To: design office. From: sales, after the visit to the server customer.

They need a slide-in power supply for a rack server. Two share a backplane, and a technician must be able to change one while the other carries the load, by hand and without tools. Volume is 100,000 a year.

**Electrical**
- The backplane needs 12 V within 5 % at 116 A, and 5 V standby at 4 A.
- Mains is 100 to 240 V. Below 180 V, 1,100 W is enough.
- It must ride through a 10 ms mains dropout at full load.
- IEC 62368-1 applies. They want 6.4 mm creepage from mains to output, and 2.5 mm of air from bare mains metal to earth.
- The cord has an IEC C13 plug, up to 30 mm wide.

**Bay (fixed; left and right as seen from the aisle)**
- Clear opening 76.6 wide and 41 high. The stop is 348 behind the module's front face.
- The socket takes a 1.6 mm card edge, 60 wide, with its underside 4 above the bay floor and its tip 1.5 short of the stop. The key slot is 1.2 wide, 0.5 right of centre.
- The module locks into a slot in the left wall, 10 long and 4 high. The slot's front edge is 337.2 ahead of the stop, its centre 26.5 above the floor.

**Handling**
- Unplugging takes about 50 N. Some will stick, so prove the grip at 150 N.
- Release with one thumb, 20 N at most.
- In service, nothing but the cord may stand more than 20 mm out of the front.
- Mass 1.6 kg at most.

**Environment**
- Continuous duty, with air at up to 35 °C. Air must pass from the backplane end to the aisle end.

**Money and maker**
- Factory cost 70 euros, of which at most 6 for case, lock and grip.
- The maker builds power supplies and has its own press shop. It has no welding station and no plating line, and final assembly is by hand.

## Design

Sizes are in mm. x runs back from the front face, y to the left of the centre line as seen from the aisle, and z up from the underside.

## What 1,400 W asks of a 41 mm bay

I budget 88 % efficiency, so 1,400 W out leaves 190 W of heat. With 35 °C air warming by 20 K, that takes 190 / (1.15 × 1,005 × 20) = 8.2 l/s through a long, crowded duct.

The mechanical cases are a 50 N pull at every swap and a 150 N proof pull. Electrically, 116 A sets the copper and the dropout sets the bulk and reserve capacitors.

## A 40 mm fan in a 40.4 mm case

The flow needs pressure, so I take a bought 40 x 56 counter-rotating fan, rated 15 l/s free. Under a steel floor and top of 1 mm each it would need 42 mm, and the bay gives 41. A 38 mm fan would fit, but it gives up a tenth of the frontal area and leaves the common 40 mm size.

So floor and cover are cut away round the fan, which leaves 0.2 above and below it. A 0.1 stainless foil closes each opening against radio noise, and a 0.1 black film lies flush over it. The foil's three sprung rims press on the surrounding steel.

The price is a right-hand wall with no floor beside it for its first 57.6 mm. The front panel, riveted between both walls, braces it.

## Sharing the front

Fan and mains inlet stand side by side: 40 plus a 30.5 flange, in 74 between the walls. The inlet lies flat. On end it would leave only about 10 mm above and beside it. Lying down, it leaves a 13 mm strip over its full width for the lamp and the release.

Air enters at the rear through 14 slots, about 920 mm², and through what the socket leaves open below them. Through the slots alone, 8.2 l/s would flow at 8.9 m/s.

## The case

A channel base carries everything, and a cover closes it. An extruded tube would force the whole board assembly in from one end and still need cutting open at the fan.

All three case pieces are 1.0 galvanised steel, about 0.6 kg together. At 1.5 mm they would gain 0.3 kg and take the 1.4 kg module past its limit. Pre-galvanised coil needs no plating line, and rivets replace welds. Both serve the cost aim.

The cover drops on 10 mm to the rear and slides forward. Four hooks pass under noses on the base, and two countersunk M3 screws hold it. The base's walls run on to x = 348 as tabs that meet the stop and guard the card edge, which ends at 346.5.

## Locking and letting go

A sliding bolt would need a bolt, a guide and a coil spring. I use one 0.6 stainless spring leaf, riveted inside the left wall, whose free end carries both the catch and a tongue for the thumb. This is the choice that the 6 euros decide.

The catch stands 2.4 proud. With all the bay's 0.6 play against it, 1.8 still engages. The tongue moves 6 between the ends of a slot in the panel. Catch and tongue lie 49 and 59.5 from the rivets, so the catch draws in by about 6 × (49/59.5)² = 4.

A fixed loop with finger room would stand about 28 out of the front. The handle therefore folds. Straight out it leaves 24.8 behind its bar; folded down it stands 17 out. A wave washer under each pivot screw keeps it where it is left.

The bar is 3.3 x 7.5, less draft and rounding, with a section modulus of 12 mm³. At 150 N spread along 71 mm, with no help from the corners, it sees 150 × 71 / 8 / 12 = 111 MPa. That is too much for plain moulding resin, so the handle is die-cast zinc.

## Current and heat on one board

The main board is its own connector: its rear end narrows to the 60 mm card edge. The two rear screw holes are 3.2 and locate it; the other four are 3.5.

Two copper bars, 2 thick, carry the output current. The narrowest place is a 15 mm leg: 116 / 30 = 3.9 A/mm².

The mains semiconductors, 56 W in all, share one finned sink along the air. Two small sinks lie over the output rectifiers on soft pads.

The reserve capacitor stands upright between the bulk capacitor and the main transformer. The resonant choke stands behind the long sink, in line with the standby transformer, which already shades the fins there.

The long sink is live. Its lowest fin is 2 shorter than the others and clears an earthed screw head by about 4; at full length it would clear by only 2.4.

Solder tips hang 1.8 above the steel floor, so a 0.4 polycarbonate liner lies between.

## How the pieces are made

- **Base, cover, panel, leaf and foil:** progressive dies. The three case parts share one thickness, and screw threads are cut in drawn collars.
- **Handle:** die-cast with 1.5° of draft, then drilled, tapped and painted.
- **Thumb grip:** moulded over the leaf's tongue, so nothing has to be fitted.
- **Sinks:** extruded, sawn and drilled. Gaps are no deeper than about seven times their width, for the die's sake.
- **Films, liner and pads:** cut with steel rule.
- **Bus bars:** blanked in one stroke and sent out for tinning.
- **Pivot screws:** cold-headed, thread-rolled with a relief under the shoulder, and sent out for nickel plating.
- **Boards:** etched and drilled FR4 laminate, 1.6 thick.
- **Bought:** fan, inlet, rivets, all other screws, standoffs, lamp, magnetics, capacitors and semiconductors.

## Order of assembly

1. Press standoffs and earth stud into the base. Rivet in the front panel, then the leaf.
2. Lay in the liner and its three bumpers.
3. Build the sinks and control card, solder them to the main board with the large components, and screw the board down.
4. Snap in the inlet, connect earth, and fit the lamp and fan.
5. Hook on the cover and fit its two screws.
6. Close the fan openings with foil and film.
7. Fit the handle last.

## Check against the brief

- **Bay:** met. The case is 76.0 x 40.4, with tabs to 348, and the catch face lies 0.2 behind the slot's edge.
- **Socket:** met. The card edge is 60 wide and 1.6 thick, with its underside at z = 4, its tip 1.5 short of the stop and its key slot 0.5 right of centre.
- **Change by hand:** met. The thumb pushes the grip, the handle takes the pull, and no screw is undone. That the other module holds the 12 V meanwhile isn't shown: the output needs a switch that blocks current from the backplane, to be tried with two modules.
- **IEC 62368-1:** to be tested.
- **Front projection, 20:** met, 17 with the handle folded.
- **Mass, 1.6 kg:** met, 1.4 kg by the parts list.
- **Plug 30 wide:** it clears the handle by 0.6 at the side. Test with real cords, since the folded bar lies close below.
- **Release, 20 N:** about 6 N of bending plus preload. To be tested.
- **Proof pull, 150 N:** to be tested. Gripped only at its middle, the bar could see twice 111 MPa, close to zinc's yield, so this is no load for endless repeats. If it stays bent, the bar must be made deeper than 7.5, for which the front projection leaves room. The pivot screws have only 1.2 of thread in the handle, hence thread lock.
- **Pull with the catch still engaged:** the window's end backs the catch on about 0.8 x 0.6, which is 310 MPa at 150 N. The edge may dent, so the window's end should be turned in as a flap that backs more of the catch. To be tested.
- **Dropout, 10 ms:** the 680 µF bulk capacitor and the 220 µF reserve capacitor work in parallel. Falling from 390 to 310 V they give 25 J, or 16.6 ms at about 1,520 W. At their −20 % limit, and with a further 20 % lost to ageing, 576 µF still gives 16.1 J, or 10.6 ms. The bulk capacitor alone would then hold only 8.0 ms, which is why the second can is worth its money and board room. But if the mains fails in the trough of the 100 Hz ripple, 1,520 / (4π × 50) = 2.4 J is missing. That leaves 9.0 ms, a miss at this limit. The reserve capacitor must grow to 330 µF, for 10.3 ms. To be tested.
- **12 V and 5 V rails, both mains ranges:** to be tested on the bench.
- **Creepage, 6.4:** the main board keeps an 8 mm strip free of tracks. The control card's optocouplers are to be measured.
- **Air to earth, 2.5:** met from the live sink to the screw, with about 4. The cover is 2.7 away as drawn; tolerances can use up the 0.2 to spare, so its insulating film must count there. The solder tips, 1.8 from the floor, and the control card's mains pins, 2.0 from the right wall, miss it as bare air and rely on the liner; the boost choke and bulk capacitor, 1.7 and 2.2 below the cover, rely on its film.
- **Air toward the aisle:** met, since the fan draws from the rear.
- **35 °C air, continuous duty:** to be tested. The area under the output rectifiers is the hot spot, the resonant choke shades part of the long sink's fins from about 4 behind them, and the spare lamp hole and release slot let a little air leak back beside the fan. The duct's pressure drop at 8.2 l/s and the rectifiers' temperature have to be worked out, and the spare hole plugged.
- **Cost:** not costed. Quotes must cover both the 70 euros and the 6 for case, lock and grip before release. Galvanised coil, the one-piece leaf and the snap-in inlet serve it.

design.py (build123d, millimetres) builds the pieces and their assembly, and ends with product, the parts list, where each made piece names the folder of its shop programs. Its other words: bodies: what moves as one, the first standing still; joins: how the copies of a body hold; joints: a tree, each at 0 in the pose drawn; holds_by: the pair that keeps a setting, or hand, or load; stops: copies that meet at the end of a range; cables: drawn only; order: each copy with the way it comes from, and how far; show: about six seconds of the product at work; part_of: the larger machine; limbs: a latch, tab or flap that bends as part of its piece; yearly: how many are made in a year; spec: the ratings, loads, sizes and flows of such a product; tools: tool points with their payload. Part 1 of 2:

FILE: design.py
"""1400 W hot-swap server power supply: 12 V at 116 A and 5 V standby at 4 A.
x runs from the front panel to the card edge; the fan is on the -y side."""
from math import asin, cos, degrees, hypot, radians, sin, tan

from build123d import *


# Case
length, width, height = 338, 76, 40.4
rear_height, step_from, step_to = 38.8, 63.6, 66.4
sheet, bend_r, relief, corner_r = 1, 0.8, 1, 0.5
side, middle = width / 2, height / 2
inside = side - sheet
knee = bend_r + sheet
seam, seam_from, seam_gap = 30.3, 67.7, 0.1
floor_end, guide_end, guide_height = 340, 348, 19.5
bay_length, bay_edge = 57.6, 5.2
lips = [(69, 154.5), (189, 238), (272, 322)]
lip_offset, lip_angle, lip_foot, lip_top = 1.1, 35, 28.6, 37
hooks = [end + relief for _, end in lips[:2]]
hook_length = 15.5
hook_reach, nose_length, nose_z = 2.8, 8, 31.7  # the nose wedges in the hook's bend and draws the flange onto the wall
ear_x, ear_r, dimple_d, dimple_depth, pivot_hole = -8.5, 6, 6.2, 0.9, 4.2
slot_count, slot_pitch, slot_width, slot_from, slot_foot, grille_foot = 14, 5.08, 3, 332.5, 16.5, 14

# Screws and rivets
thread, clear_hole, flat_head, sunk_hole = 3, 3.4, 5, 3.6
front_screw, side_screw = (5, 10), (50, 33.2)
tab_width, tab_reach, collar = 12, 9, 1.1
rivet_d, rivet_bore, rivet_hole, rivet_head, rivet_curl = 3.5, 2.9, sunk_hole, 4.6, 0.3
panel_rivets = [(4.6, middle + dz) for dz in (-13.2, 13.2)]
fan_screw_head = 5.5
cover_screw_length, fan_screw_length, fan_screw_d, fan_sunk_hole = 4, 10, 4, 4.2
cross_size, cross_depth = 2.8, 0.9
lock_washer, lug, lug_length = 0.5, 0.8, 11

# Front panel
flange_length = 9
fan_size, fan_depth, fan_holes, fan_hole, fan_y = 40, 56, 32, 3.5, -15.3
fan_bore, hub_d, boss_d, rotor_inset = 38, 22, 7, 4.5
motor_length, blade_angle, shaft_d = 6, 40, 3
fan_gap = (height - fan_size) / 2
foil, foil_r, foil_rim = 0.1, 0.6, 1.8  # a shield under each film closes the cut-out against radio noise
film = fan_gap - foil
mesh_pitch, mesh_bar, mesh_r = 7.2, 1, 0.8
inlet_y, inlet_z, inlet_flange, inlet_cutout, inlet_depth = 18.8, 15.3, (30.5, 24, 2.5), (27.5, 20), 17  # IEC 60320 C14
recess, recess_depth, recess_corner = (24.25, 16.3), 17, 4.6  # IEC 60320 C14
pin_section, pin_pitch, pin_length, earth_offset, earth_lead, pin_tail = (2, 4), 14, 12, 4, 3, 7  # IEC 60320 C14
lamp_ys, lamp_z, lamp_hole, bezel_d, lamp_seat = (18.2, 11), 32, 4.6, 5.6, -4.3

# Latch: the grip is pushed toward the fan, which draws the catch into the far wall
leaf, leaf_r = 0.6, 2.4
leaf_y, leaf_z, leaf_root, leaf_end, leaf_step = 35, (15.5, 35.5), 54, 67, 4.5
leaf_rivets = [(60, sum(leaf_z) / 2 + dz) for dz in (-6, 6)]
catch_x, catch_z, catch_proud, catch_land, catch_root = (11, 19), 26.5, 2.4, 1.5, 30
arm_x, latch_pivot = (catch_x[0], 33), 35
tongue_y, tongue_z, tongue_x, tongue_foot, latch_travel = (26.5, 34), 38.8, -4.2, 32.6, 6
grip_x, grip_y, grip_z, grip_draft, key_hole = (-14, -2.8), (24.6, 35.8), (31.6, 36), 4, 1.5
grip_tip, grip_hollow, grip_shoulder = 28.8, (-11, 30.6), -8.5
grip_at = Vector(tongue_x, sum(tongue_y) / 2, sum(grip_z) / 2)

# Handle: a folding bail between the ears, clear of a plug 31 wide; a wave washer under each screw's head keeps it where it is left
handle_reach, handle_width, handle_depth, handle_bar, handle_inside = 19.6, 74, 7.5, 3.3, 68.8
handle_draft, handle_pose = 1.5, -75
wave_d, wave_bore, washer_gap = 6, 4.1, 0.3
eye_face = inside - dimple_depth
pivot_head, pivot_head_height = 5.8, dimple_depth - washer_gap
shoulder_d, pivot_d, pivot_pitch, pivot_thread = 4, 2.5, 0.45, eye_face - handle_inside / 2
shoulder_length = sheet + washer_gap
neck_d, neck_length = 1.9, 0.5  # thread relief under the shoulder

board_x, board_side, board_z, board_t = (60, floor_end), 35, 4, 1.6
board_top = board_z + board_t
card_end, card_side, key_y, key_width = 346.5, 30, -0.5, 1.2
board_screws, screw_hole = [(x, y) for x in (64.5, 200, 335.5) for y in (-30.5, 30.5)], 3.2
board_holes = [3.5] * 4 + [screw_hole] * 2  # the rear pair locates the card edge
bumpers, bumper_d = [(132, 18), (132, -20), (272, 10)], 8  # under the middle of each span
standoff_d, stud_d, stud_length, earth_at = 4.2, 4, 8, (51, 20)
liner, liner_x, liner_side, liner_top, lid = 0.4, (59, 331), 35.8, 30, 0.25

# What stands on the board
lead_length, lead_play = 2.8, 0.3
sink_x, sink_y, sink_length, sink_height, sink_lift = 90, -7, 122, 27, 2.5
sink_base, fin_reach, fin, fin_pitch, screw_gap = 5, 14, 1, 3, 4
fin_setback = 2  # the live sink's lowest fin stands back from the earthed board screw
device_xs, device_z, pad, pad_rim = (16.5, *(41.5 + 18 * i for i in range(5))), 18, 0.3, 2
post_xs, post_d, post_depth = [15 + 31.5 * i for i in range(4)], 2, 6
rectifier_x, rectifier_pitch, rectifier_height = 271.5, 5.8, 1
rectifier_ys = [-9.6 + rectifier_pitch * i for i in range(8)]
comb_places = [(rectifier_x, sum(ys) / 4) for ys in (rectifier_ys[:4], rectifier_ys[4:])]
comb_x, comb_height, comb_base, comb_fins, comb_pitch, comb_post, gap_pad_length = (-4, 8), 22, 2.5, 6, 4, 6.2, 6
comb_width = (comb_fins - 1) * comb_pitch + fin
gap_pad_squeeze = 0.3  # the pad is drawn free, so far into the rectifiers that it presses on
gap_pad_t = sink_lift - rectifier_height + gap_pad_squeeze
bar_x, bar_ys, bar_size, bar_legs, leg_width = 300, (18, -7), (38, 2, 20), (-11.5, 11.5), 15
control_x, control_y, control_size = 276, -34.2, (69, 24)
barrier = (243, 251)  # no track crosses this strip between the mains side and the output side
header_pitch, header_z = 2.54, 4
primary_pins, secondary_pins = "AUX PGND RTN GATE +15V VSENSE OKA OKK DRA DRB OCS EN", "FBK VAUX GND ON BUSOK"
header_y = control_y + board_t + header_pitch / 2
devices = [(sink_x + dx, sink_y + pad) for dx in device_xs]
to247, bridge = (16, 5, 21, 6.2), (30, 4.6, 20, 9)  # TO-247 and GBJ: width, thickness, height, hole below the top
sensor_lug = 0.5
leaded = {  # places on the board, and each lead's x, y and diameter; the semiconductors face +y, so their first lead is at +x
    "Fuse": ([(64.5, 0)], [(0, 0, 1), (0, -7.5, 1)]),
    "Filter choke": ([(78, 17), (95.5, 17)], [(-5, 7.5, 1.3), (5, 7.5, 1.3), (5, -7.5, 1.3), (-5, -7.5, 1.3)]),
    "Bridge": (devices[:1], [(x, 2.7, 1.1) for x in (12.5, 2.5, -5, -12.5)]),
    "Sink sensor": ([(devices[0][0], devices[0][1] + bridge[1])], [(x, 2.7, 0.5) for x in (-1.25, 1.25)]),
    "Boost choke": ([(117, 18)], [(-7, -8, 1.6), (7, -8, 1.6)]),
    "MOSFET": (devices[1:3] + devices[4:], [(5.45 * i, to247[1] / 2, 1.2) for i in (1, 0, -1)]),
    "Boost diode": (devices[3:4], [(5.45 * i, to247[1] / 2, 1.2) for i in (1, -1)]),
    "Bulk capacitor": ([(196, 18.5)], [(0, -5, 1.2), (0, 5, 1.2)]),
    "Reserve capacitor": ([(215, 16.5)], [(0, -5, 1.2), (0, 5, 1.2)]),
    "Resonant choke": ([(225, -10.5)], [(-8, -8, 1.3), (8, 3, 1.3)]),
    "Main transformer": ([(249, 17)], [(-14.5, 8, 1.3), (-14.5, -8, 1.3), *[(x, y, 2.5) for y in (-11, 0, 11) for x in (6, 10, 14)]]),
    "Standby transformer": ([(247, -9.5)], [*[(-7.5, y, 0.8) for y in (7.5, 2.5, -2.5, -7.5)], (7.5, -7.5, 0.8), (7.5, -2.5, 0.8)]),
    "Output capacitor": ([(314.5, 2)], [(2.5, 0, 0.6), (-2.5, 0, 0.6)]),
    "Primary header": ([(209.5, header_y)], [(i * header_pitch, 0, 0.7) for i in range(len(primary_pins.split()))]),
    "Secondary header": ([(259, header_y)], [(i * header_pitch, 0, 0.7) for i in range(len(secondary_pins.split()))]),
    "Solder post": ([(sink_x + dx, sink_y - sink_base / 2) for dx in post_xs] + [(x + comb_post, y) for x, y in comb_places], [(0, 0, post_d)]),
}
leg_slot = (leg_width + 1.6, bar_size[1] + 0.4)
fan_plug, lamp_plug, plug_pitch = (289.6, -11.8), (303, -11.8), 2
live_pad, neutral_pad, wire_hole = (64.5, 8), (64.5, 17), 2.15
core_d, harness_z, clip_reach, clip_bore, clip_foot = 1.4, 32.5, 4.5, 5, 8
clips = [(48, fan_y + fan_size / 2), *[(x, liner - liner_side) for x in (80, 135, 190)], (268, control_y + board_t)]  # on the fan, liner and control card

LOW = (Align.CENTER, Align.CENTER, Align.MIN)


def outline(corners):
    """A polygon; a corner given as (u, v, r) is rounded."""
    with BuildSketch() as sketch:
        with BuildLine():
            Polyline([c[:2] for c in corners], close=True)
        make_face()
        for u, v, r in (c for c in corners if len(c) == 3):
            fillet(sketch.vertices().sort_by_distance((u, v, 0))[0], r)
    return sketch.sketch


def span(us, vs, r=0):
    """A rectangle between two limits each way."""
    return outline([(u, v, r) if r else (u, v) for u, v in zip(sorted(us * 2), (vs[0], vs[1], vs[1], vs[0]))])


def section(path, t=sheet, r=bend_r):
    """The section of bent sheet, from its middle line."""
    ways = [(Vector(b) - Vector(a)).normalized() for a, b in zip(path, path[1:])]

    def skin(s):
        for point, a, b in zip(path, [ways[0], *ways], [*ways, ways[-1]]):
            u, v, _ = Vector(point) + (a + b).cross(Vector(0, 0, s)) * t / 2 / (1 + a.dot(b))
            yield (u, v) if a == b else (u, v, r + t if a.cross(b).Z * s > 0 else r)

    return outline([*skin(1), *[*skin(-1)][::-1]])


def at_x(x):
    return Plane.YZ.offset(x)


def at_y(y):
    return Plane.XZ.offset(-y)


def on_wall(x, y, z):
    """A place on a side face, with its z pointing outward."""
    return Location((x, y, z), (-90 if y > 0 else 90, 0, 0))


def on_front(y, z, x=0):
    """A place on the front, with its z pointing outward."""
    return Location(Plane((x, y, z), x_dir=(0, -1, 0), z_dir=(-1, 0, 0)))


def countersink(places, hole=sunk_hole, head=flat_head):
    with Locations(*places):
        CounterSinkHole(hole / 2, head / 2, depth=sheet, counter_sink_angle=90)


def tapped_collar(x, y):
    """An M3 thread in a collar drawn down from a tab under the cover."""
    with Locations((x, y, height - 2 * sheet - collar)):
        Cylinder((thread + sheet) / 2, collar, align=LOW)
        Cylinder(thread / 2, collar + sheet, align=LOW, mode=Mode.SUBTRACT)


fan_screws = [(fan_y + i * fan_holes / 2, middle + j * fan_holes / 2) for i in (-1, 1) for j in (-1, 1)]


def wall_outline(near):
    """A side wall with its ear and guide tab; beside the fan the near wall has no floor to bend into."""
    notch = knee + relief / 2
    foot = [(0, 0, corner_r), (bay_length - relief, 0), (bay_length - relief, notch), (bay_length, notch), (bay_length, knee)]
    return outline([
        *(foot if near else [(0, knee)]), (floor_end, knee), (floor_end, notch), (floor_end + relief, notch), (floor_end + relief, 0),
        (guide_end, 0, 1.5), (guide_end, guide_height, 1), (length, guide_height, corner_r), (length, seam, corner_r),
        (seam_from, seam), (seam_from, rear_height - corner_r), (step_from, height), (0, height, corner_r),
        (0, middle + ear_r, corner_r), (ear_x - ear_r, middle + ear_r, ear_r - 0.01), (ear_x - ear_r, middle - ear_r, ear_r - 0.01),
        (0, middle - ear_r, corner_r)])


def make_base():
    wall = side - sheet / 2
    lip_root = lip_foot - relief
    lip_path = [(wall, lip_root), (wall, lip_foot), (wall - lip_offset, lip_foot + lip_offset / tan(radians(lip_angle))), (wall - lip_offset, lip_top)]
    tab_x, tab_root = side_screw[0] - tab_width / 2, height - sheet - knee - relief / 2
    with BuildPart() as base:
        # Floor
        with BuildSketch(at_x(sheet)):
            add(section([(-wall, knee + relief), (-wall, sheet / 2), (wall, sheet / 2), (wall, knee + relief)]))
        extrude(amount=floor_end - sheet)
        with BuildSketch():
            add(span((0, bay_length), (-side, bay_edge)))
        extrude(amount=knee + relief, mode=Mode.SUBTRACT)
        with Locations(*[(x, y, sheet) for x, y in board_screws]):
            Hole(standoff_d / 2, sheet)
        with Locations((*earth_at, sheet)):
            Hole(stud_d / 2, sheet)
        for s in (-1, 1):
            # Wall
            with BuildSketch(at_y(s * wall)):
                add(wall_outline(s < 0))
                for start, end in lips:
                    add(span((start - relief, end + relief), (lip_root, seam)), mode=Mode.SUBTRACT)
            extrude(amount=sheet / 2, both=True)
            # Lips joggled in behind the cover's flange, and noses that its hooks slide under
            for start, end in lips:
                with BuildSketch(at_x(start)):
                    add(section([(s * y, z) for y, z in lip_path]))
                extrude(amount=end - start)
            with BuildSketch(at_y(s * (wall - lip_offset))):
                for x in hooks:
                    add(outline([(x - relief, nose_z), (x + nose_length - 3, nose_z), (x + nose_length, nose_z + 1, corner_r),
                                 (x + nose_length, lip_top, corner_r), (x - relief, lip_top)]))
            extrude(amount=sheet / 2, both=True)
            # Dimple that sinks the pivot screw
            with Locations(on_wall(ear_x, s * (inside - dimple_depth), middle)):
                Cone(dimple_d / 2, dimple_d / 2 + dimple_depth, dimple_depth, align=LOW)
                Cylinder(pivot_hole / 2, sheet, align=LOW, mode=Mode.SUBTRACT)
            with Locations(on_wall(ear_x, s * (side - dimple_depth), middle)):
                Cone(dimple_d / 2, dimple_d / 2 + dimple_depth, dimple_depth, align=LOW, mode=Mode.SUBTRACT)
            countersink(on_wall(x, s * side, z) for x, z in panel_rivets + (leaf_rivets if s > 0 else []))
        # Far wall: window for the catch, tab for the cover screw
        with BuildSketch(at_y(side)):
            add(span((catch_x[0] - 1, catch_x[1] + 0.5), (catch_z - 1, catch_z + 1), corner_r / 2))  # its rear end backs the catch
            add(span((tab_x - relief, tab_x + tab_width + relief), (tab_root, height)))
        extrude(amount=sheet, mode=Mode.SUBTRACT)
        with BuildSketch(at_x(tab_x)):
            add(section([(wall, tab_root), (wall, height - 1.5 * sheet), (side - tab_reach, height - 1.5 * sheet)]))
        extrude(amount=tab_width)
        tapped_collar(*side_screw)
    return base.part


def make_cover():
    top, wall, flat_side = rear_height - sheet / 2, side - sheet / 2, side - knee
    edge, flange_from = seam, seam_from + seam_gap
    hook_root = edge + knee + relief / 2
    with BuildPart() as cover:
        # Stepped top and rear grille
        with BuildSketch(Plane.XZ):
            add(section([(0, height - sheet / 2), (step_from, height - sheet / 2), (step_to, top), (length - sheet / 2, top), (length - sheet / 2, grille_foot)]))
        extrude(amount=inside - 0.2, both=True)
        with BuildSketch():
            add(outline([(-1, bay_edge), (bay_length, bay_edge, corner_r), (bay_length, -side), (-1, -side)]))
            for s in (-1, 1):
                add(span((flange_from, length), (s * flat_side, s * side)))
                add(span((flange_from - relief, flange_from), (s * (flat_side - relief / 2), s * side)))
        extrude(amount=height, mode=Mode.SUBTRACT)
        fillet(cover.edges().filter_by(Axis.X).group_by(Axis.Z)[0], 2)
        # Side flanges with their hooks
        for s in (-1, 1):
            with BuildSketch(at_x(flange_from)):
                add(section([(s * (flat_side - relief / 2), top), (s * wall, top), (s * wall, edge)]))
            extrude(amount=length - knee - flange_from)
            with BuildSketch(at_y(s * wall)):
                add(span((length - knee, length), (edge, rear_height - knee)))
            extrude(amount=sheet / 2, both=True)
            with BuildSketch(at_y(s * wall)):
                for x in hooks:
                    add(span((x - relief, x + hook_length + relief), (edge, hook_root)))
            extrude(amount=sheet / 2, both=True, mode=Mode.SUBTRACT)
            for x in hooks:
                with BuildSketch(at_x(x)):
                    add(section([(s * wall, hook_root), (s * wall, edge + sheet / 2), (s * (side - hook_reach), edge + sheet / 2)]))
                extrude(amount=hook_length)
        # Air slots, running round the rear edge
        with BuildSketch(Plane.XY.offset(rear_height - knee)):
            with Locations((length, 0)), GridLocations(0, slot_pitch, 1, slot_count):
                SlotOverall(2 * (length - slot_from), slot_width)
        extrude(amount=knee, mode=Mode.SUBTRACT)
        with BuildSketch(at_x(length - sheet)):
            with Locations((0, rear_height)), GridLocations(slot_pitch, 0, slot_count, 1):
                SlotOverall(2 * (rear_height - slot_foot), slot_width, rotation=90)
        extrude(amount=sheet, mode=Mode.SUBTRACT)
        countersink((x, y, height) for x, y in (front_screw, side_screw))
    return cover.part


def fan_mesh():
    """Five rows of five openings; those beside the four screws are cut to a point."""
    cell = mesh_pitch - mesh_bar
    near, far, rim = mesh_pitch - cell / 2, mesh_pitch + cell / 2, 2 * mesh_pitch + cell / 2
    pointed = [(near, far + mesh_bar), (far + 0.2, far + mesh_bar), (far + 2.6, far + mesh_bar + 2.4), (far, rim), (near, rim)]
    with BuildSketch() as mesh:
        with GridLocations(mesh_pitch, mesh_pitch, 3, 3):
            RectangleRounded(cell, cell, mesh_r)
        with PolarLocations(2 * mesh_pitch, 4):
            RectangleRounded(cell, cell, mesh_r)
        with PolarLocations(0, 4):
            for s in (-1, 1):
                add(outline([(s * u, v, mesh_r) for u, v in pointed]))
    return mesh.sketch


def make_front_panel():
    flange, flat_side, top = inside - sheet / 2, inside - knee, height - sheet
    tab_y = (bay_edge + corner_r, 2 * front_screw[1] - bay_edge + 1)
    tab_root = top - knee - relief / 2
    with BuildPart() as panel:
        with BuildSketch(Plane.XY.offset(2 * sheet)):
            add(section([(flange_length, -flange), (sheet / 2, -flange), (sheet / 2, flange), (flange_length, flange)]))
        extrude(amount=height - 4 * sheet)
        fillet(panel.edges().filter_by(Axis.Y).group_by(Axis.X)[-1], 1.5)
        with BuildSketch(Plane.YZ):
            add(span((-flat_side, bay_edge - corner_r), (fan_gap, height - fan_gap)))
            add(span((-flat_side, flat_side), (fan_gap, top)))
        extrude(amount=sheet)
        with BuildSketch(Plane.YZ):
            with Locations((fan_y, middle)):
                add(fan_mesh())
            with Locations((inlet_y, inlet_z)):
                RectangleRounded(*inlet_cutout, corner_r)
            with Locations(*[(y, lamp_z) for y in lamp_ys]):
                Circle(lamp_hole / 2)
            add(span((tongue_y[0] - latch_travel, tongue_y[1]), (tongue_z - 0.8, height), corner_r / 2))
            add(span((tab_y[0] - relief, tab_y[1] + relief), (tab_root, height)))
        extrude(amount=sheet, mode=Mode.SUBTRACT)
        countersink([on_front(y, z) for y, z in fan_screws], fan_sunk_hole, fan_screw_head)
        with Locations(*[on_wall(x, s * inside, z) for x, z in panel_rivets for s in (-1, 1)]):
            Hole(rivet_hole / 2, sheet)
        # Tab for the cover screw
        with BuildSketch(at_y(tab_y[1])):
            add(section([(sheet / 2, tab_root), (sheet / 2, top - sheet / 2), (tab_reach, top - sheet / 2)]))
        extrude(amount=tab_y[1] - tab_y[0])
        tapped_collar(*front_screw)
    return panel.part


def make_latch():
    """A leaf riveted to the far wall; its free end is flanged inward for the tongue and outward for the catch."""
    pad_y, (face, heel), crest = inside - leaf / 2, catch_x, side + catch_proud
    ramp_foot = side - 0.2
    with BuildPart() as latch:
        with BuildSketch(Plane.XY.offset(leaf_z[0])):
            add(section([(leaf_end, pad_y), (leaf_root, pad_y), (leaf_root - leaf_step, leaf_y), (face, leaf_y)], leaf, leaf_r))
        extrude(amount=leaf_z[1] - leaf_z[0])
        with BuildSketch(at_y(leaf_y)):
            add(outline([(face, leaf_z[0]), (face, catch_root), (heel + 2, catch_root, 1), (arm_x[1] + 3, leaf_z[0])]))
        extrude(amount=leaf, both=True, mode=Mode.SUBTRACT)
        # Catch, above the inlet: a square face toward the front, a ramp toward the rear
        with BuildSketch(at_x(face)):
            add(section([(leaf_y, catch_root), (leaf_y, catch_z), (ramp_foot, catch_z)], leaf, leaf_r))
        extrude(amount=heel - face)
        with BuildSketch(Plane.XY.offset(catch_z)):
            add(outline([(face, ramp_foot), (heel, ramp_foot), (face + catch_land, crest, 1), (face, crest, leaf / 2)]))
        extrude(amount=leaf / 2, both=True)
        with BuildSketch(at_x(arm_x[0])):
            add(section([(leaf_y, leaf_z[1]), (leaf_y, tongue_z), (tongue_y[0], tongue_z)], leaf, leaf_r))
        extrude(amount=arm_x[1] - arm_x[0])
        # Tongue: out through the panel, and down into the grip
        neck, waist = leaf_y - leaf_r - leaf, arm_x[0] - 6
        with BuildSketch(Plane.XY.offset(tongue_z)):
            add(outline([(arm_x[0], tongue_y[0]), (arm_x[0], neck), (arm_x[0] - 2, neck, 1), (waist + 1, tongue_y[1], 1), (waist, tongue_y[1]), (waist, tongue_y[0])]))
        extrude(amount=leaf / 2, both=True)
        with BuildSketch(at_y(tongue_y[1])):
            add(section([(waist, tongue_z), (tongue_x, tongue_z), (tongue_x, tongue_foot)], leaf, leaf_r))
        extrude(amount=tongue_y[1] - tongue_y[0])
        with Locations(on_front(sum(tongue_y) / 2, tongue_foot + key_hole + 0.1, tongue_x - leaf / 2)):
            Hole(key_hole / 2, leaf)  # keys the grip
        with Locations(*[on_wall(x, inside, z) for x, z in leaf_rivets]):
            Hole(rivet_hole / 2, leaf)
    return latch.part


def grip_body():
    """The grip's outside, drawn up and down from its parting line."""
    (tip, back), (inner, outer), (low, high) = grip_x, grip_y, grip_z
    parting = Plane.XY.offset((low + high) / 2)
    with BuildPart() as grip:
        with BuildSketch(parting):
            add(outline([(back, inner, 1), (back, outer, 1), (grip_shoulder, outer, 2), (*grip_hollow, 3), (tip, grip_tip, 1.5), (tip, inner, 1.5)]))
        extrude(amount=(high - low) / 2)
        draft(grip.faces().sort_by(Axis.Z)[1:-1], parting, grip_draft)
        fillet(grip.edges().group_by(Axis.Z)[-1], 0.5)
        mirror(about=parting)
    return grip.part

def make_grip():
    """About the tongue's end, onto which it shrinks."""
    with BuildPart() as grip, Locations(-grip_at):
        add(grip_body())
        add(make_latch(), mode=Mode.SUBTRACT)
    return grip.part

def handle_casting():
    """The bail about its pivots, reaching toward -x."""
    eye, out, bar, gap = handle_depth / 2, handle_width / 2, handle_reach - handle_bar, handle_inside / 2
    half = [(-bar, gap, 1.5), (2 * eye, gap), (2 * eye, eye_face), (-ear_r - 0.5, eye_face, 6), (-ear_r - 5.5, out, 6), (-handle_reach, out, 4.5)]
    with BuildPart() as handle:
        with BuildSketch():
            add(outline([*half, *[(u, -v, *r) for u, v, *r in half[::-1]]]))
        extrude(amount=eye)
        draft(handle.faces().sort_by(Axis.Z)[1:-1], Plane.XY, handle_draft)
        fillet(handle.edges().group_by(Axis.Z)[-1], 0.6)
        mirror(about=Plane.XY)
        with BuildSketch(Plane.XZ):
            add(span((0, 3 * eye), (-2 * eye, 2 * eye)))
            Circle(eye + 0.1, mode=Mode.SUBTRACT)
        extrude(amount=out, both=True, mode=Mode.SUBTRACT)
    return handle.part


def make_handle():
    with BuildPart() as handle:
        add(handle_casting())
        Cylinder(pivot_d / 2, width, rotation=(90, 0, 0), mode=Mode.SUBTRACT)
    return handle.part


def cross(size):
    """The corners of a cross recess."""
    a, b = size / 2, size / 8
    return [p for s in (1, -1) for p in ((s * a, -s * b), (s * a, s * b), (s * b, s * b), (s * b, s * a), (-s * b, s * a), (-s * b, s * b))]


def turned(profile, recessed=False):
    """A round piece from its half section (r, z); a screw has a cross recess in its top."""
    with BuildPart() as piece:
        with BuildSketch(Plane.XZ):
            add(outline(profile))
        revolve(axis=Axis.Z)
        if recessed:
            with BuildSketch(Plane.XY.offset(max(p[1] for p in profile))):
                add(outline(cross(cross_size)))
            extrude(amount=-cross_depth, mode=Mode.SUBTRACT)
    return piece.part


def pivot_profile(shank=pivot_d):
    tip, chamfer_size = -shoulder_length - pivot_thread, 0.3
    return [(0, pivot_head_height), (pivot_head / 2 - chamfer_size, pivot_head_height), (pivot_head / 2, pivot_head_height - chamfer_size),
            (pivot_head / 2, 0), (shoulder_d / 2, 0), (shoulder_d / 2, -shoulder_length), (shank / 2, -shoulder_length), (shank / 2, tip), (0, tip)]


def make_pivot_screw():
    with BuildPart() as screw:
        add(turned(pivot_profile(), True))
        with Locations((0, 0, -shoulder_length - neck_length)):
            add(make_ring(shoulder_d, neck_d, neck_length), mode=Mode.SUBTRACT)
    return screw.part


def make_flat_screw(d, head, long):
    return turned([(0, 0), (head / 2, 0), (d / 2, (d - head) / 2), (d / 2, -long), (0, -long)], True)


def make_rivet(grip):
    """A countersunk tubular rivet, as set."""
    out, bore = rivet_d / 2, rivet_bore / 2
    sunk = flat_head / 2 - out
    return turned([(flat_head / 2, 0), (out, -sunk), (out, -grip), (rivet_head / 2, -grip), (rivet_head / 2, -grip - rivet_curl),
                   (bore, -grip - rivet_curl), (bore, -sunk), (bore + sunk, 0)])


def make_fan_film():
    with BuildPart() as cover_film:
        with BuildSketch():
            add(span((0, bay_length - 0.1), (-inside + 0.1, bay_edge - 0.1), corner_r))
        extrude(amount=film)
    return cover_film.part


def make_fan_shield():
    """A foil tray, centred across the fan's cut-out; its three rims spring against the steel round it."""
    rim, end = (inside + bay_edge - foil) / 2, bay_length - foil / 2
    with BuildPart() as shield:
        with BuildSketch(at_x(sheet)):
            add(section([(-rim, foil_rim), (-rim, foil / 2), (rim, foil / 2), (rim, foil_rim)], foil, foil_r))
        extrude(amount=bay_length - sheet - relief)
        with BuildSketch(Plane.XZ):
            add(section([(0, foil / 2), (end, foil / 2), (end, foil_rim)], foil, foil_r))
        extrude(amount=rim - relief, both=True)
    return shield.part


def make_liner():
    wall, floor = liner_side - liner / 2, sheet + liner / 2
    with BuildPart() as wrap:
        with BuildSketch(at_x(liner_x[0])):
            add(section([(-wall, liner_top), (-wall, floor), (wall, floor), (wall, liner_top)], liner, liner))
        extrude(amount=liner_x[1] - liner_x[0])
        with Locations(*[(x, y, sheet + liner) for x, y in board_screws if x < liner_x[1]]):
            Hole(standoff_d / 2 + 0.4, liner)
    return wrap.part


def make_lid_film():
    with BuildPart() as lid_film:
        with BuildSketch():
            add(span((lips[0][0], liner_x[1]), (-liner_side, liner_side), 1))
        extrude(amount=lid)
    return lid_film.part


def make_fan():
    """The frame, along z from its outlet, with the motors' seat on four struts."""
    with BuildPart() as fan:
        with BuildSketch():
            RectangleRounded(fan_size, fan_size, 1)
            Circle(fan_bore / 2, mode=Mode.SUBTRACT)
            with GridLocations(fan_holes, fan_holes, 2, 2):
                Circle(fan_hole / 2, mode=Mode.SUBTRACT)
        extrude(amount=fan_depth)
        with BuildSketch(Plane.XY.offset(fan_depth / 2)):
            Circle(hub_d / 2)
            with PolarLocations(fan_bore / 4, 4, 45):
                Rectangle(fan_bore / 2 + 1, 1.2)
        extrude(amount=motor_length / 2, both=True)
        with Locations((0, 0, fan_depth / 2)):
            Cylinder(shaft_d / 2, fan_depth - 4)
    return fan.part


def make_rotor(blades, hand):
    """A hub with its blades, along z from its outer face."""
    long = (fan_depth - motor_length) / 2 - rotor_inset - 0.5
    with BuildPart() as rotor:
        with PolarLocations((hub_d + fan_bore) / 4 - 1, blades), Locations(Location((0, 0, long / 2), (hand * blade_angle, 0, 0))):
            Box((fan_bore - hub_d) / 2 + 4, 0.9, 16)
        Cylinder(fan_bore / 2 - 0.5, long, align=LOW, mode=Mode.INTERSECT)
        Cylinder(hub_d / 2, long, align=LOW)
        Cylinder(shaft_d / 2 + 0.05, long, align=LOW, mode=Mode.SUBTRACT)
        Cylinder(boss_d / 2, 1, align=LOW, mode=Mode.SUBTRACT)
    return rotor.part


def make_rotor_boss():
    return turned([(shaft_d / 2 + 0.05, -0.5), (boss_d / 2, -0.5), (boss_d / 2, 1), (shaft_d / 2 + 0.05, 1)])


inlet_pins = [(pin_pitch / 2, earth_offset / 2), (-pin_pitch / 2, earth_offset / 2), (0, -earth_offset / 2)]  # live, neutral, earth
recess_floor = inlet_flange[2] - recess_depth


def make_inlet():
    """IEC 60320 C14, facing +z, with two snap barbs behind the panel."""
    u, v = recess[0] / 2, recess[1] / 2
    with BuildPart() as inlet:
        with BuildSketch():
            RectangleRounded(*inlet_flange[:2], 1)
        extrude(amount=inlet_flange[2])
        with BuildSketch():
            RectangleRounded(inlet_cutout[0] - 0.2, inlet_cutout[1] - 0.2, 1)
        extrude(amount=-inlet_depth)
        with BuildSketch(Plane.YZ):
            for s in (-1, 1):
                edge = inlet_cutout[1] / 2
                add(outline([(s * (edge - 0.5), -sheet), (s * (edge + 0.5), -sheet), (s * (edge - 0.5), -6)]))
        extrude(amount=4, both=True)
        with BuildSketch(Plane.XY.offset(recess_floor)):
            add(outline([(-u, v, 2.5), (u, v, 2.5), (u, recess_corner - v, 1), (u - recess_corner, -v, 1), (recess_corner - u, -v, 1), (-u, recess_corner - v, 1)]))
        extrude(amount=recess_depth, mode=Mode.SUBTRACT)
        with Locations(*inlet_pins):
            Box(*pin_section, 2 * inlet_depth, mode=Mode.SUBTRACT)
    return inlet.part


def make_inlet_pin(long):
    with BuildPart() as pin:
        with Locations((0, 0, -inlet_depth - pin_tail)):
            Box(*pin_section, inlet_depth + pin_tail + recess_floor + long, align=LOW)
        chamfer(pin.edges().group_by(Axis.Z)[-1], 0.6)
    return pin.part


def make_bezel():
    """The lamp's snap-in holder; the slits that let its barb give are left out"""
    body = lamp_hole / 2 - 0.05
    return turned([(1.5, 0.8), (bezel_d / 2 - 0.4, 0.8), (bezel_d / 2, 0), (body, 0), (body, -sheet), (body + 0.4, -sheet), (body, -5.5),
                   (1.9, -5.5), (1.6, lamp_seat), (1.9, lamp_seat), (1.9, lamp_seat + 1), (1.5, lamp_seat + 1)])


def make_toothed_washer():
    with BuildPart() as washer:
        with BuildSketch():
            Circle(3.1)
            with PolarLocations(3.3, 8):
                Rectangle(1.4, 1.4)
            Circle(stud_d / 2 + 0.15, mode=Mode.SUBTRACT)
        extrude(amount=lock_washer)
    return washer.part


def make_earth_lug():
    with BuildPart() as ring:
        with BuildSketch():
            Circle(4)
            add(span((-lug_length, 0), (-1.8, 1.8)))
            Circle(stud_d / 2 + 0.15, mode=Mode.SUBTRACT)
        extrude(amount=lug)
        with BuildSketch(at_x(-lug_length)), Locations((0, 1.9)):
            Circle(1.8)
        extrude(amount=4.5)
    return ring.part


def board_outline():
    (front, rear), key = board_x, (key_y - key_width / 2, key_y + key_width / 2)
    half = lambda s: [(front, s * board_side, 1), (rear, s * board_side, 1), (rear, s * card_side, corner_r), (card_end - 1, s * card_side),
                      (card_end, s * (card_side - 1)), (card_end, key[s > 0] + s * 0.6), (card_end - 0.6, key[s > 0]), (rear - 0.5, key[s > 0], corner_r)]
    return outline(half(-1) + half(1)[::-1])


def make_main_board():
    with BuildPart() as board:
        with BuildSketch():
            add(board_outline())
            for at, d in zip(board_screws, board_holes):
                with Locations(at):
                    Circle(d / 2, mode=Mode.SUBTRACT)
            with Locations(live_pad, neutral_pad):
                Circle(wire_hole / 2, mode=Mode.SUBTRACT)
            for places, leads in leaded.values():
                for x, y, d in leads:
                    with Locations(*places), Locations((x, y)):
                        Circle((d + lead_play) / 2, mode=Mode.SUBTRACT)
            with Locations(*[(bar_x + x, y) for x in bar_legs for y in bar_ys]):
                SlotOverall(*leg_slot, mode=Mode.SUBTRACT)
        extrude(amount=board_t)
    return board.part


def control_pins(header):
    """A header's holes in the control card, whose x runs toward the front."""
    [(x, _)], leads = leaded[header]
    return [(control_x - x - dx, header_z, d) for dx, _, d in leads]


def control_outline():
    return span((0, control_size[0]), (0, control_size[1]), 1)


def make_control_card():
    with BuildPart() as card:
        with BuildSketch():
            add(control_outline())
            for x, y, d in control_pins("Primary header") + control_pins("Secondary header"):
                with Locations((x, y)):
                    Circle((d + lead_play) / 2, mode=Mode.SUBTRACT)
        extrude(amount=board_t)
    return card.part


def sink_section():
    """Across the air: y from the devices' face, z from the foot. The fins part for the row of screws."""
    above = device_z + screw_gap // 2
    corners = [(0, sink_height, 0.4), (0, 0, 0.4)]
    for z in (*range(0, above - screw_gap, fin_pitch), *range(above, sink_height, fin_pitch)):
        tip = -sink_base - fin_reach + (0 if z else fin_setback)
        corners += [(-sink_base, z, 0.9), (tip, z, 0.45), (tip, z + fin, 0.45), (-sink_base, z + fin, 0.9)]
    return outline(corners[:2] + corners[3:-1])


def make_heat_sink():
    with BuildPart() as sink:
        with BuildSketch(Plane.YZ):
            add(sink_section())
        extrude(amount=sink_length)
        with Locations(*[on_wall(x, 1, device_z) * Pos(0, 0, -1) for x in device_xs]):
            Hole(thread / 2, sink_base + 1)
        with Locations(*[Location((x, -sink_base / 2, 0), (180, 0, 0)) for x in post_xs]):
            Hole(post_d / 2, post_depth + 1)
    return sink.part


def make_thermal_pad():
    with BuildPart() as strip:
        with BuildSketch(Plane.XZ):
            add(span((-pad_rim, sink_length + pad_rim), (-pad_rim, sink_height), 1))
            with Locations(*[(x, device_z) for x in device_xs]):
                Circle(screw_hole / 2, mode=Mode.SUBTRACT)
        extrude(amount=-pad)
    return strip.part


def comb_section():
    """Across the air: upright fins on a flat base."""
    corners = []
    for y in (i * comb_pitch - comb_width / 2 for i in range(comb_fins)):
        corners += [(y, comb_base, 1.2), (y, comb_height, 0.45), (y + fin, comb_height, 0.45), (y + fin, comb_base, 1.2)]
    return outline([(comb_width / 2, 0, 0.4), (-comb_width / 2, 0, 0.4), *corners[1:-1]][::-1])


def make_rectifier_sink():
    """It lies on four rectifiers; its solder post stands between the middle fins."""
    with BuildPart() as sink:
        with BuildSketch(at_x(comb_x[0])):
            add(comb_section())
        extrude(amount=comb_x[1] - comb_x[0])
        with Locations((comb_post, 0)):
            Hole(post_d / 2)
    return sink.part


def make_gap_pad():
    with BuildPart() as cushion:
        with BuildSketch():
            RectangleRounded(gap_pad_length, comb_width, 1)
        extrude(amount=-gap_pad_t)
    return cushion.part


def make_wire_clip():
    """A slit ring above a self-adhesive foot, whose back is on y = 0."""
    ring = clip_bore / 2 + 0.8
    with BuildPart() as clip:
        with BuildSketch(Plane.YZ):
            add(outline([(0, -clip_foot), (1, -clip_foot), (clip_reach, -ring + 0.4), (clip_reach - 1.4, -ring + 0.8)]))
            with Locations((clip_reach, 0)):
                Circle(ring)
                Circle(clip_bore / 2, mode=Mode.SUBTRACT)
                Rectangle(1, ring, align=(Align.CENTER, Align.MIN), mode=Mode.SUBTRACT)
        extrude(amount=2, both=True)
        with Locations((0, 0.5, -clip_foot)):
            Box(clip_foot, 1, clip_foot)
    return clip.part


def make_bus_bar():
    long, thick, high = bar_size
    legs = [c for x in bar_legs for c in ((x - leg_width / 2, 0), (x - leg_width / 2, -lead_length), (x + leg_width / 2, -lead_length), (x + leg_width / 2, 0))]
    with BuildPart() as bar:
        with BuildSketch(Plane.XZ):
            add(outline([*legs[1:-1], (long / 2, high, 2), (-long / 2, high, 2)]))
        extrude(amount=thick / 2, both=True)
    return bar.part


def add_leads(name, top=1):
    for x, y, d in leaded[name][1]:
        with Locations((x, y, -lead_length)):
            Cylinder(d / 2, lead_length + top, align=LOW)


def make_fuse():
    with BuildPart() as fuse:
        Cylinder(2.8, 22, align=LOW)
        add_leads("Fuse", 24)
        with Locations((0, 0.5, 23.5)):
            Box(1, 8.5, 1, align=(Align.CENTER, Align.MAX, Align.MIN))
    return fuse.part


def make_toroid(name, d, thick):
    """A wound ring, with its bore along the air, on a phenolic plate that stands clear of the pads."""
    with BuildPart() as choke:
        with BuildSketch(Plane.YZ), Locations((0, d / 2 + 1.5)):
            Circle(d / 2)
            Circle(d / 5, mode=Mode.SUBTRACT)
        extrude(amount=thick / 2, both=True)
        fillet(choke.edges().filter_by(GeomType.CIRCLE), 3)
        with Locations((0, 0, 0.5)):
            Box(thick, 20, 1.5, align=LOW)
        Box(thick, 8, 0.5, align=LOW)
        add_leads(name)
    return choke.part


def make_cored(name, long, wide, high):
    """A winding on its bobbin's plate, inside a ferrite core."""
    with BuildPart() as wound:
        Box(long, wide, 2, align=LOW)
        with BuildSketch(Plane.YZ), Locations((0, high / 2 + 1)):
            Rectangle(wide, high - 2)
            Rectangle(0.85 * wide, 0.65 * high, mode=Mode.SUBTRACT)
        extrude(amount=0.3 * long, both=True)
        with Locations((0, 0, high / 2 + 1)):
            Cylinder(0.41 * wide, 0.65 * high)
        add_leads(name)
    return wound.part


def make_device(name, size):
    """A power semiconductor, with its back on y = 0."""
    wide, thick, high, hole = size
    top = sink_lift + device_z + hole
    with BuildPart() as device:
        with BuildSketch(Plane.XZ):
            add(span((-wide / 2, wide / 2), (top - high, top)))
            with Locations((0, top - hole)):
                Circle(clear_hole / 2, mode=Mode.SUBTRACT)
        extrude(amount=-thick)
        add_leads(name, top - high)
    return device.part


def make_sink_sensor():
    """A thermistor in a ring lug, under the head of the bridge's screw."""
    eye = sink_lift + device_z
    with BuildPart() as sensor:
        with BuildSketch(Plane.XZ), Locations((0, eye)):
            Circle(3.2)
            Rectangle(4, 6, align=(Align.CENTER, Align.MAX))
            Circle(screw_hole / 2, mode=Mode.SUBTRACT)
        extrude(amount=-sensor_lug)
        with Locations((0, 0, eye - 5)):
            Box(4, 3.2, 6, align=(Align.CENTER, Align.MIN, Align.MAX))
        add_leads("Sink sensor", eye - 10)
    return sensor.part


def make_bulk_capacitor(d=30, long=60):
    """It lies along the board, ahead of its bent leads."""
    with BuildPart() as can:
        with BuildSketch(at_x(-3)), Locations((0, d / 2)):
            Circle(d / 2)
        extrude(amount=-long)
        fillet(can.edges().filter_by(GeomType.CIRCLE), 1)
        add_leads("Bulk capacitor", d / 2)
        with Locations(*[(-1.5, y, d / 2) for _, y, _ in leaded["Bulk capacitor"][1]]):
            Box(4.4, 1.4, 1.4)
    return can.part


def make_upright_capacitor(name, d, high):
    with BuildPart() as can:
        Cylinder(d / 2, high, align=LOW)
        fillet(can.edges().filter_by(GeomType.CIRCLE), 0.6)
        add_leads(name)
    return can.part


def make_header(name):
    """Right-angle pins from the main board into the control card."""
    leads = leaded[name][1]
    with BuildPart() as header:
        with Locations((leads[-1][0] / 2, 0)):
            Box(len(leads) * header_pitch, header_pitch, header_pitch, align=LOW)
        add_leads(name, header_z + 0.5)
        for x, _, d in leads:
            with Locations(Location((x, 0, header_z), (90, 0, 0))):
                Cylinder(d / 2 - 0.02, header_pitch / 2 + board_t + 0.8, align=LOW)
    return header.part


def make_solder_post():
    r, top = post_d / 2, sink_lift + post_depth
    return turned([(0, -lead_length), (r, -lead_length), (r, 0), (1.6, 0), (1.6, sink_lift), (r, sink_lift), (r, top), (0, top)])


def make_pan_screw(long):
    """ISO 7045 M3."""
    return turned([(0, 2.4), (1.6, 2.4), (2.8, 1.1), (2.8, 0), (thread / 2, 0), (thread / 2, -long), (0, -long)], True)


def make_ring(outer, bore, high):
    return turned([(bore / 2, 0), (outer / 2, 0), (outer / 2, high), (bore / 2, high)])


def make_nut():
    """ISO 4032 M4."""
    with BuildPart() as nut:
        with BuildSketch():
            RegularPolygon(3.5, 6, major_radius=False)
            Circle(stud_d / 2, mode=Mode.SUBTRACT)
        extrude(amount=3.2)
    return nut.part


def make_lamp():
    with BuildPart() as lamp:
        add(turned([(0, 0), (1.9, 0), (1.9, 1), (1.5, 1), (1.5, 5.16, 1.49), (0, 5.16)]))
        with GridLocations(2.5, 0, 2, 1), Locations((0, 0, -2)):
            Box(0.5, 0.5, 4)
    return lamp.part


def on_board(name, piece):
    return [Location((x, y, board_top)) * piece for x, y in leaded[name][0]]


fan_place = Location(Plane((sheet, fan_y, middle), x_dir=(0, 1, 0), z_dir=(1, 0, 0)))
inlet_place = on_front(inlet_y, inlet_z)
sink_z = board_top + sink_lift

if __name__ == "__main__":
    flat_screw, fan_screw = make_flat_screw(thread, flat_head, cover_screw_length), make_flat_screw(fan_screw_d, fan_screw_head, fan_screw_length)
    board_screw, device_screw = make_pan_screw(5), make_pan_screw(10)
    panel_rivet, latch_rivet, pivot_screw, fan_film = make_rivet(2 * sheet), make_rivet(sheet + leaf), make_pivot_screw(), make_fan_film()
    standoff, wave_washer, inlet_pin = make_ring(standoff_d, thread, board_z), make_ring(wave_d, wave_bore, washer_gap), make_inlet_pin(pin_length)
    rectifier_sink, gap_pad, bus_bar, wire_clip = make_rectifier_sink(), make_gap_pad(), make_bus_bar(), make_wire_clip()
    fan_shield, shield_y = make_fan_shield(), (bay_edge - inside) / 2
    bumper = turned([(0, sheet + liner), (bumper_d / 2, sheet + liner), (bumper_d / 2 - 0.5, board_z, 0.5), (0, board_z)])
    screw_seats = [Location((x, y + (to247[1] if i else bridge[1] + sensor_lug), sink_z + device_z), (-90, 0, 0)) for i, (x, y) in enumerate(devices)]
    assembly = Compound(children=[
        Location() * make_base(),  # Base-1
        Location() * make_cover(),  # Cover-1
        Location() * make_front_panel(),  # Front panel-1
        *[on_wall(x, s * side, z) * panel_rivet for s in (-1, 1) for x, z in panel_rivets],  # Panel rivet
        *[Location((x, y, height)) * flat_screw for x, y in (front_screw, side_screw)],  # Cover screw
        *[Location((0, 0, z)) * fan_film for z in (0, height - film)],  # Fan film
        *[Location((0, shield_y, z), (turn, 0, 0)) * fan_shield for z, turn in ((film, 0), (height - film, 180))],  # Fan shield
        Location() * make_latch(),  # Latch-1
        Location(grip_at) * make_grip(),  # Latch grip-1
        *[on_wall(x, side, z) * latch_rivet for x, z in leaf_rivets],  # Latch rivet
        Location((ear_x, 0, middle), (0, handle_pose, 0)) * make_handle(),  # Handle-1
        *[on_wall(ear_x, s * (eye_face + shoulder_length), middle) * pivot_screw for s in (-1, 1)],  # Pivot screw
        *[on_wall(ear_x, s * (eye_face + sheet), middle) * wave_washer for s in (-1, 1)],  # Wave washer
        fan_place * make_fan(),  # Fan-1
        fan_place * Pos(0, 0, rotor_inset) * make_rotor(3, 1),  # Outlet rotor-1
        fan_place * Pos(0, 0, rotor_inset) * make_rotor_boss(),  # Rotor boss-1
        fan_place * Location((0, 0, fan_depth - rotor_inset), (180, 0, 0)) * make_rotor(5, -1),  # Inlet rotor-1
        *[on_front(y, z) * fan_screw for y, z in fan_screws],  # Fan screw
        inlet_place * make_inlet(),  # Mains inlet-1
        *[inlet_place * Pos(*at) * inlet_pin for at in inlet_pins[:2]],  # Inlet pin
        inlet_place * Pos(*inlet_pins[2]) * make_inlet_pin(pin_length + earth_lead),  # Earth pin-1
        on_front(lamp_ys[0], lamp_z) * make_bezel(),  # Lamp bezel-1
        on_front(lamp_ys[0], lamp_z, -lamp_seat) * make_lamp(),  # Lamp-1
        Location(earth_at) * turned([(0, 0), (stud_d / 2, 0), (stud_d / 2, stud_length), (0, stud_length)]),  # Earth stud-1
        Location((*earth_at, sheet)) * make_toothed_washer(),  # Toothed washer-1
        Location((*earth_at, sheet + lock_washer)) * make_earth_lug(),  # Earth lug-1
        Location((*earth_at, sheet + lock_washer + lug)) * make_nut(),  # Earth nut-1
        *[Location(at) * standoff for at in board_screws],  # Standoff
        Location() * make_liner(),  # Liner-1
        *[Location(at) * bumper for at in bumpers],  # Bumper
        Location((0, 0, rear_height - sheet - lid)) * make_lid_film(),  # Lid film-1
        Location((0, 0, board_z)) * make_main_board(),  # Main board-1
        *[Location((*at, board_top)) * board_screw for at in board_screws],  # Board screw
        Location(Plane((control_x, control_y, board_top), x_dir=(-1, 0, 0), z_dir=(0, 1, 0))) * make_control_card(),  # Control card-1
        *on_board("Primary header", make_header("Primary header")),  # Primary header
        *on_board("Secondary header", make_header("Secondary header")),  # Secondary header
        Location((sink_x, sink_y, sink_z)) * make_heat_sink(),  # Heat sink-1
        Location((sink_x, sink_y, sink_z)) * make_thermal_pad(),  # Thermal pad-1

        *[Location((*at, sink_z)) * rectifier_sink for at in comb_places],  # Rectifier sink
        *[Location((*at, sink_z)) * gap_pad for at in comb_places],  # Gap pad

        *on_board("Solder post", make_solder_post()),  # Solder post
        *on_board("Bridge", make_device("Bridge", bridge)),  # Bridge
        *on_board("MOSFET", make_device("MOSFET", to247)),  # MOSFET
        *on_board("Boost diode", make_device("Boost diode", to247)),  # Boost diode
        *on_board("Sink sensor", make_sink_sensor()),  # Sink sensor
        *[seat * device_screw for seat in screw_seats],  # Device screw
        *on_board("Fuse", make_fuse()),  # Fuse
        *on_board("Filter choke", make_toroid("Filter choke", 27, 15)),  # Filter choke
        *on_board("Boost choke", make_toroid("Boost choke", 29, 22)),  # Boost choke
        *on_board("Bulk capacitor", make_bulk_capacitor()),  # Bulk capacitor
        *on_board("Resonant choke", make_cored("Resonant choke", 21, 21, 20)),  # Resonant choke
        *on_board("Main transformer", make_cored("Main transformer", 36, 32, 29)),  # Main transformer
        *on_board("Standby transformer", make_cored("Standby transformer", 21, 20, 18)),  # Standby transformer
        *on_board("Reserve capacitor", make_upright_capacitor("Reserve capacitor", 30, 25)),  # Reserve capacitor
        *on_board("Output capacitor", make_upright_capacitor("Output capacitor", 10, 25)),  # Output capacitor
        *[Location((bar_x, y, board_top)) * bus_bar for y in bar_ys],  # Bus bar
        *[Location((*at, harness_z)) * wire_clip for at in clips],  # Wire clip
    ])


def copies(name, count):
    return [f"{name}-{i + 1}" for i in range(count)]


def made(name, material, finish, **more):
    return {name: {"folder": name.lower().replace(" ", "_"), "material": material, "finish": finish, **more}}


def bought(name, sold_as, finish, material, grams, **more):
    return {name: {"bought": sold_as, "finish": finish, "material": material, "grams": grams, **more}}


def screw_thread(d, long, pitch):
    return [{"male": True, "d": d, "pitch": pitch, "from": [0, 0, -1], "to": [0, 0, -long]}]


def cable(d, finish, *points):
    return {"d": d, "finish": finish, "through": [["case", list(at), list(way)] for at, way in points]}


def core(start, held_by, turn, pin):
    """A low-voltage core from its start, through its place in each clip, down to its pin of a plug."""
    dy, dz = (0, 0) if turn is None else (1.5 * cos(radians(turn)), 1.5 * sin(radians(turn)))
    return cable(core_d, "white plastic", (start, REAR), *[((x, y + clip_reach + dy, harness_z + dz), REAR) for x, y in held_by], ((*pin, board_top), DOWN))


def put(names, way, travel=45):
    return {"put": names, "from": list(way), "travel": travel}


UP, DOWN, FRONT, REAR, NEAR, FAR = (0, 0, 1), (0, 0, -1), (-1, 0, 0), (1, 0, 0), (0, -1, 0), (0, 1, 0)
STEEL, ZINC = "galvanised steel DX51D", "zinc steel"
FAN = "fan 40 x 56 counter-rotating 12 V 18 W 32 CFM 900 Pa"
INLET = "IEC 60320 C14 snap-in inlet 250 V 15 A"
on_sink = ["Bridge-1", "Boost diode-1", *copies("MOSFET", 4)]
posts = copies("Solder post", 6)
soldered = [c for name, (places, _) in leaded.items() for c in copies(name, len(places))] + copies("Bus bar", 2)
siliconed = ["Bulk capacitor-1", "Reserve capacitor-1", "Boost choke-1", *copies("Filter choke", 2), "Resonant choke-1", "Output capacitor-1", "Fuse-1"]
by_hand = [c for c in soldered if c not in on_sink + posts and not c.startswith(("Sink sensor", "Primary", "Secondary"))]
tails = [(inlet_depth + pin_tail, inlet_y - u, inlet_z + v) for u, v in inlet_pins]
tongue_off, slot_off = leaf_y - tongue_y[0], leaf_y - tongue_y[0] + latch_travel
latch_swing = degrees(asin(slot_off / hypot(latch_pivot, slot_off)) - asin(tongue_off / hypot(latch_pivot, slot_off)))
handle_range = (-22.5, 140)

product = {
    "name": "1400 W hot-swap server power supply",
    "yearly": 100000,
    "part_of": "rack server",
    "pieces": {
        **made("Base", STEEL, ZINC), **made("Cover", STEEL, ZINC), **made("Front panel", STEEL, ZINC),
        **made("Latch", "stainless spring steel 301", "stainless steel"),
        **made("Latch grip", "PC-ABS V0", "#6b2c38 plastic"),
        **made("Handle", "zinc", "#c4c4c2 paint", threads=[{"male": False, "d": pivot_d, "pitch": pivot_pitch, "from": [0, s * eye_face, 0], "to": [0, s * handle_inside / 2, 0]} for s in (-1, 1)]),
        **made("Pivot screw", "cold-heading steel C10C", "nickel", threads=[{"male": True, "d": pivot_d, "pitch": pivot_pitch, "from": [0, 0, -shoulder_length - neck_length], "to": [0, 0, -shoulder_length - pivot_thread]}]),
        **made("Fan film", "PC V0", "#2a2a2c plastic", flexible=True),
        **made("Fan shield", "stainless spring steel 301", "stainless steel", flexible=True),
        **made("Liner", "PC V0", "black plastic", flexible=True),
        **made("Lid film", "PC V0", "black plastic", flexible=True),
        **made("Main board", "FR4", "green"), **made("Control card", "FR4", "green"),
        **made("Heat sink", "aluminium 6063-T6", "aluminium"),
        **made("Rectifier sink", "aluminium 6063-T6", "aluminium"),
        **made("Thermal pad", "silicone", "grey rubber"), **made("Gap pad", "silicone", "grey rubber"),
        **made("Bus bar", "copper", "tin"),
        **bought("Panel rivet", "countersunk tubular rivet 3.5 x 3.5", "blackened steel", "steel", 0.08, set=True),
        **bought("Latch rivet", "countersunk tubular rivet 3.5 x 3", "blackened steel", "steel", 0.07, set=True),
        **bought("Cover screw", "countersunk cross-head screw M3 x 4, small head, with a locking patch", "nickel", "steel", 0.3, threads=screw_thread(thread, cover_screw_length, 0.5)),
        **bought("Fan screw", "countersunk thread-forming fan screw 4 x 10, small head", "nickel", "steel", 0.8, threads=screw_thread(fan_screw_d, fan_screw_length, -1.4)),
        **bought("Fan", FAN, "black plastic", "PBT-GF30 V0", 70), **bought("Outlet rotor", FAN, "black plastic", "PBT-GF30 V0", 12),
        **bought("Inlet rotor", FAN, "black plastic", "PBT-GF30 V0", 12), **bought("Rotor boss", FAN, "brass", "brass", 0.4),
        **bought("Mains inlet", INLET, "black plastic", "PA6 V0", 6),
        **bought("Inlet pin", INLET, "nickel", "brass", 1.3), **bought("Earth pin", INLET, "nickel", "brass", 1.5),
        **bought("Lamp bezel", "snap-in holder for a 3 mm lamp", "black plastic", "PA6 V0", 0.1, flexible=True),
        **bought("Toothed washer", "toothed lock washer DIN 6797 A 4.3", ZINC, "spring steel", 0.1),
        **bought("Earth lug", "crimp ring terminal M4, 1.5 mm2", "tin", "copper", 0.7),
        **bought("Solder post", "knurled solder post 2 x 11", "tin", "brass", 0.4),
        **bought("Primary header", "right-angle pin header 1 x 12, 2.54", "black plastic", "PBT-GF30 V0", 0.8),
        **bought("Secondary header", "right-angle pin header 1 x 5, 2.54", "black plastic", "PBT-GF30 V0", 0.5),
        **bought("Fuse", "fuse T 16 A 250 V, 5 x 20, leaded and sleeved", "black plastic", "ceramic", 1.5),
        **bought("Filter choke", "common-mode choke 2 x 2 mH 14 A, loss 2 W", "copper", "ferrite", 35),
        **bought("Bridge", "bridge rectifier GBJ 25 A 800 V, loss 21 W", "black plastic", "epoxy", 7),
        **bought("Sink sensor", "NTC thermistor 100k in an insulated M3 ring lug", "black plastic", "epoxy", 0.6),
        **bought("Boost choke", "boost choke 250 uH 14 A, loss 8 W", "copper", "iron powder", 75),
        **bought("MOSFET", "MOSFET TO-247 600 V 70 mOhm, loss 7 W", "black plastic", "epoxy", 6),
        **bought("Boost diode", "SiC diode TO-247 650 V 16 A, loss 7 W", "black plastic", "epoxy", 6),
        **bought("Bulk capacitor", "electrolytic capacitor 680 uF 450 V, 30 x 60", "#3a2a24 plastic", "aluminium", 60),
        **bought("Reserve capacitor", "electrolytic capacitor 220 uF 450 V, 30 x 25", "#3a2a24 plastic", "aluminium", 25),
        **bought("Resonant choke", "resonant choke 14 uH PQ20, loss 3 W", "#d8c84a plastic", "ferrite", 25),
        **bought("Main transformer", "transformer PQ32 16:1:1, 50 uH, with copper plate secondary and taped core, loss 14 W", "#d8c84a plastic", "ferrite", 110),
        **bought("Standby transformer", "flyback transformer EF20 104:14:16, loss 1 W", "#d8c84a plastic", "ferrite", 14),
        **bought("Output capacitor", "electrolytic capacitor 2200 uF 16 V, 10 x 25", "#5a3430 plastic", "aluminium", 3),
        "Lamp": {"bought": "LED 3", "finish": "#7fd67f plastic"},
        **bought("Wave washer", "wave washer 4.1 x 6 x 0.1, three waves, 0.45 high", "blackened steel", "spring steel", 0.01),
        **bought("Bumper", "self-adhesive bumper 8 x 2.8", "black rubber", "silicone", 0.15),
        **bought("Wire clip", "self-adhesive wire saddle, 5 mm", "white plastic", "PA6 V0", 0.2),
        "Standoff": {"bought": "STANDOFF M3x4"}, "Earth stud": {"bought": "STUD M4x8"}, "Earth nut": {"bought": "ISO4032 M4"},
        # These two have a locking patch on the thread
        "Board screw": {"bought": "ISO7045 M3x5"}, "Device screw": {"bought": "ISO7045 M3x10"},
    },
    "bodies": {"case": ["Base-1"], "handle": ["Handle-1", *copies("Pivot screw", 2)],
               "outlet rotor": ["Outlet rotor-1", "Rotor boss-1"], "inlet rotor": ["Inlet rotor-1"]},
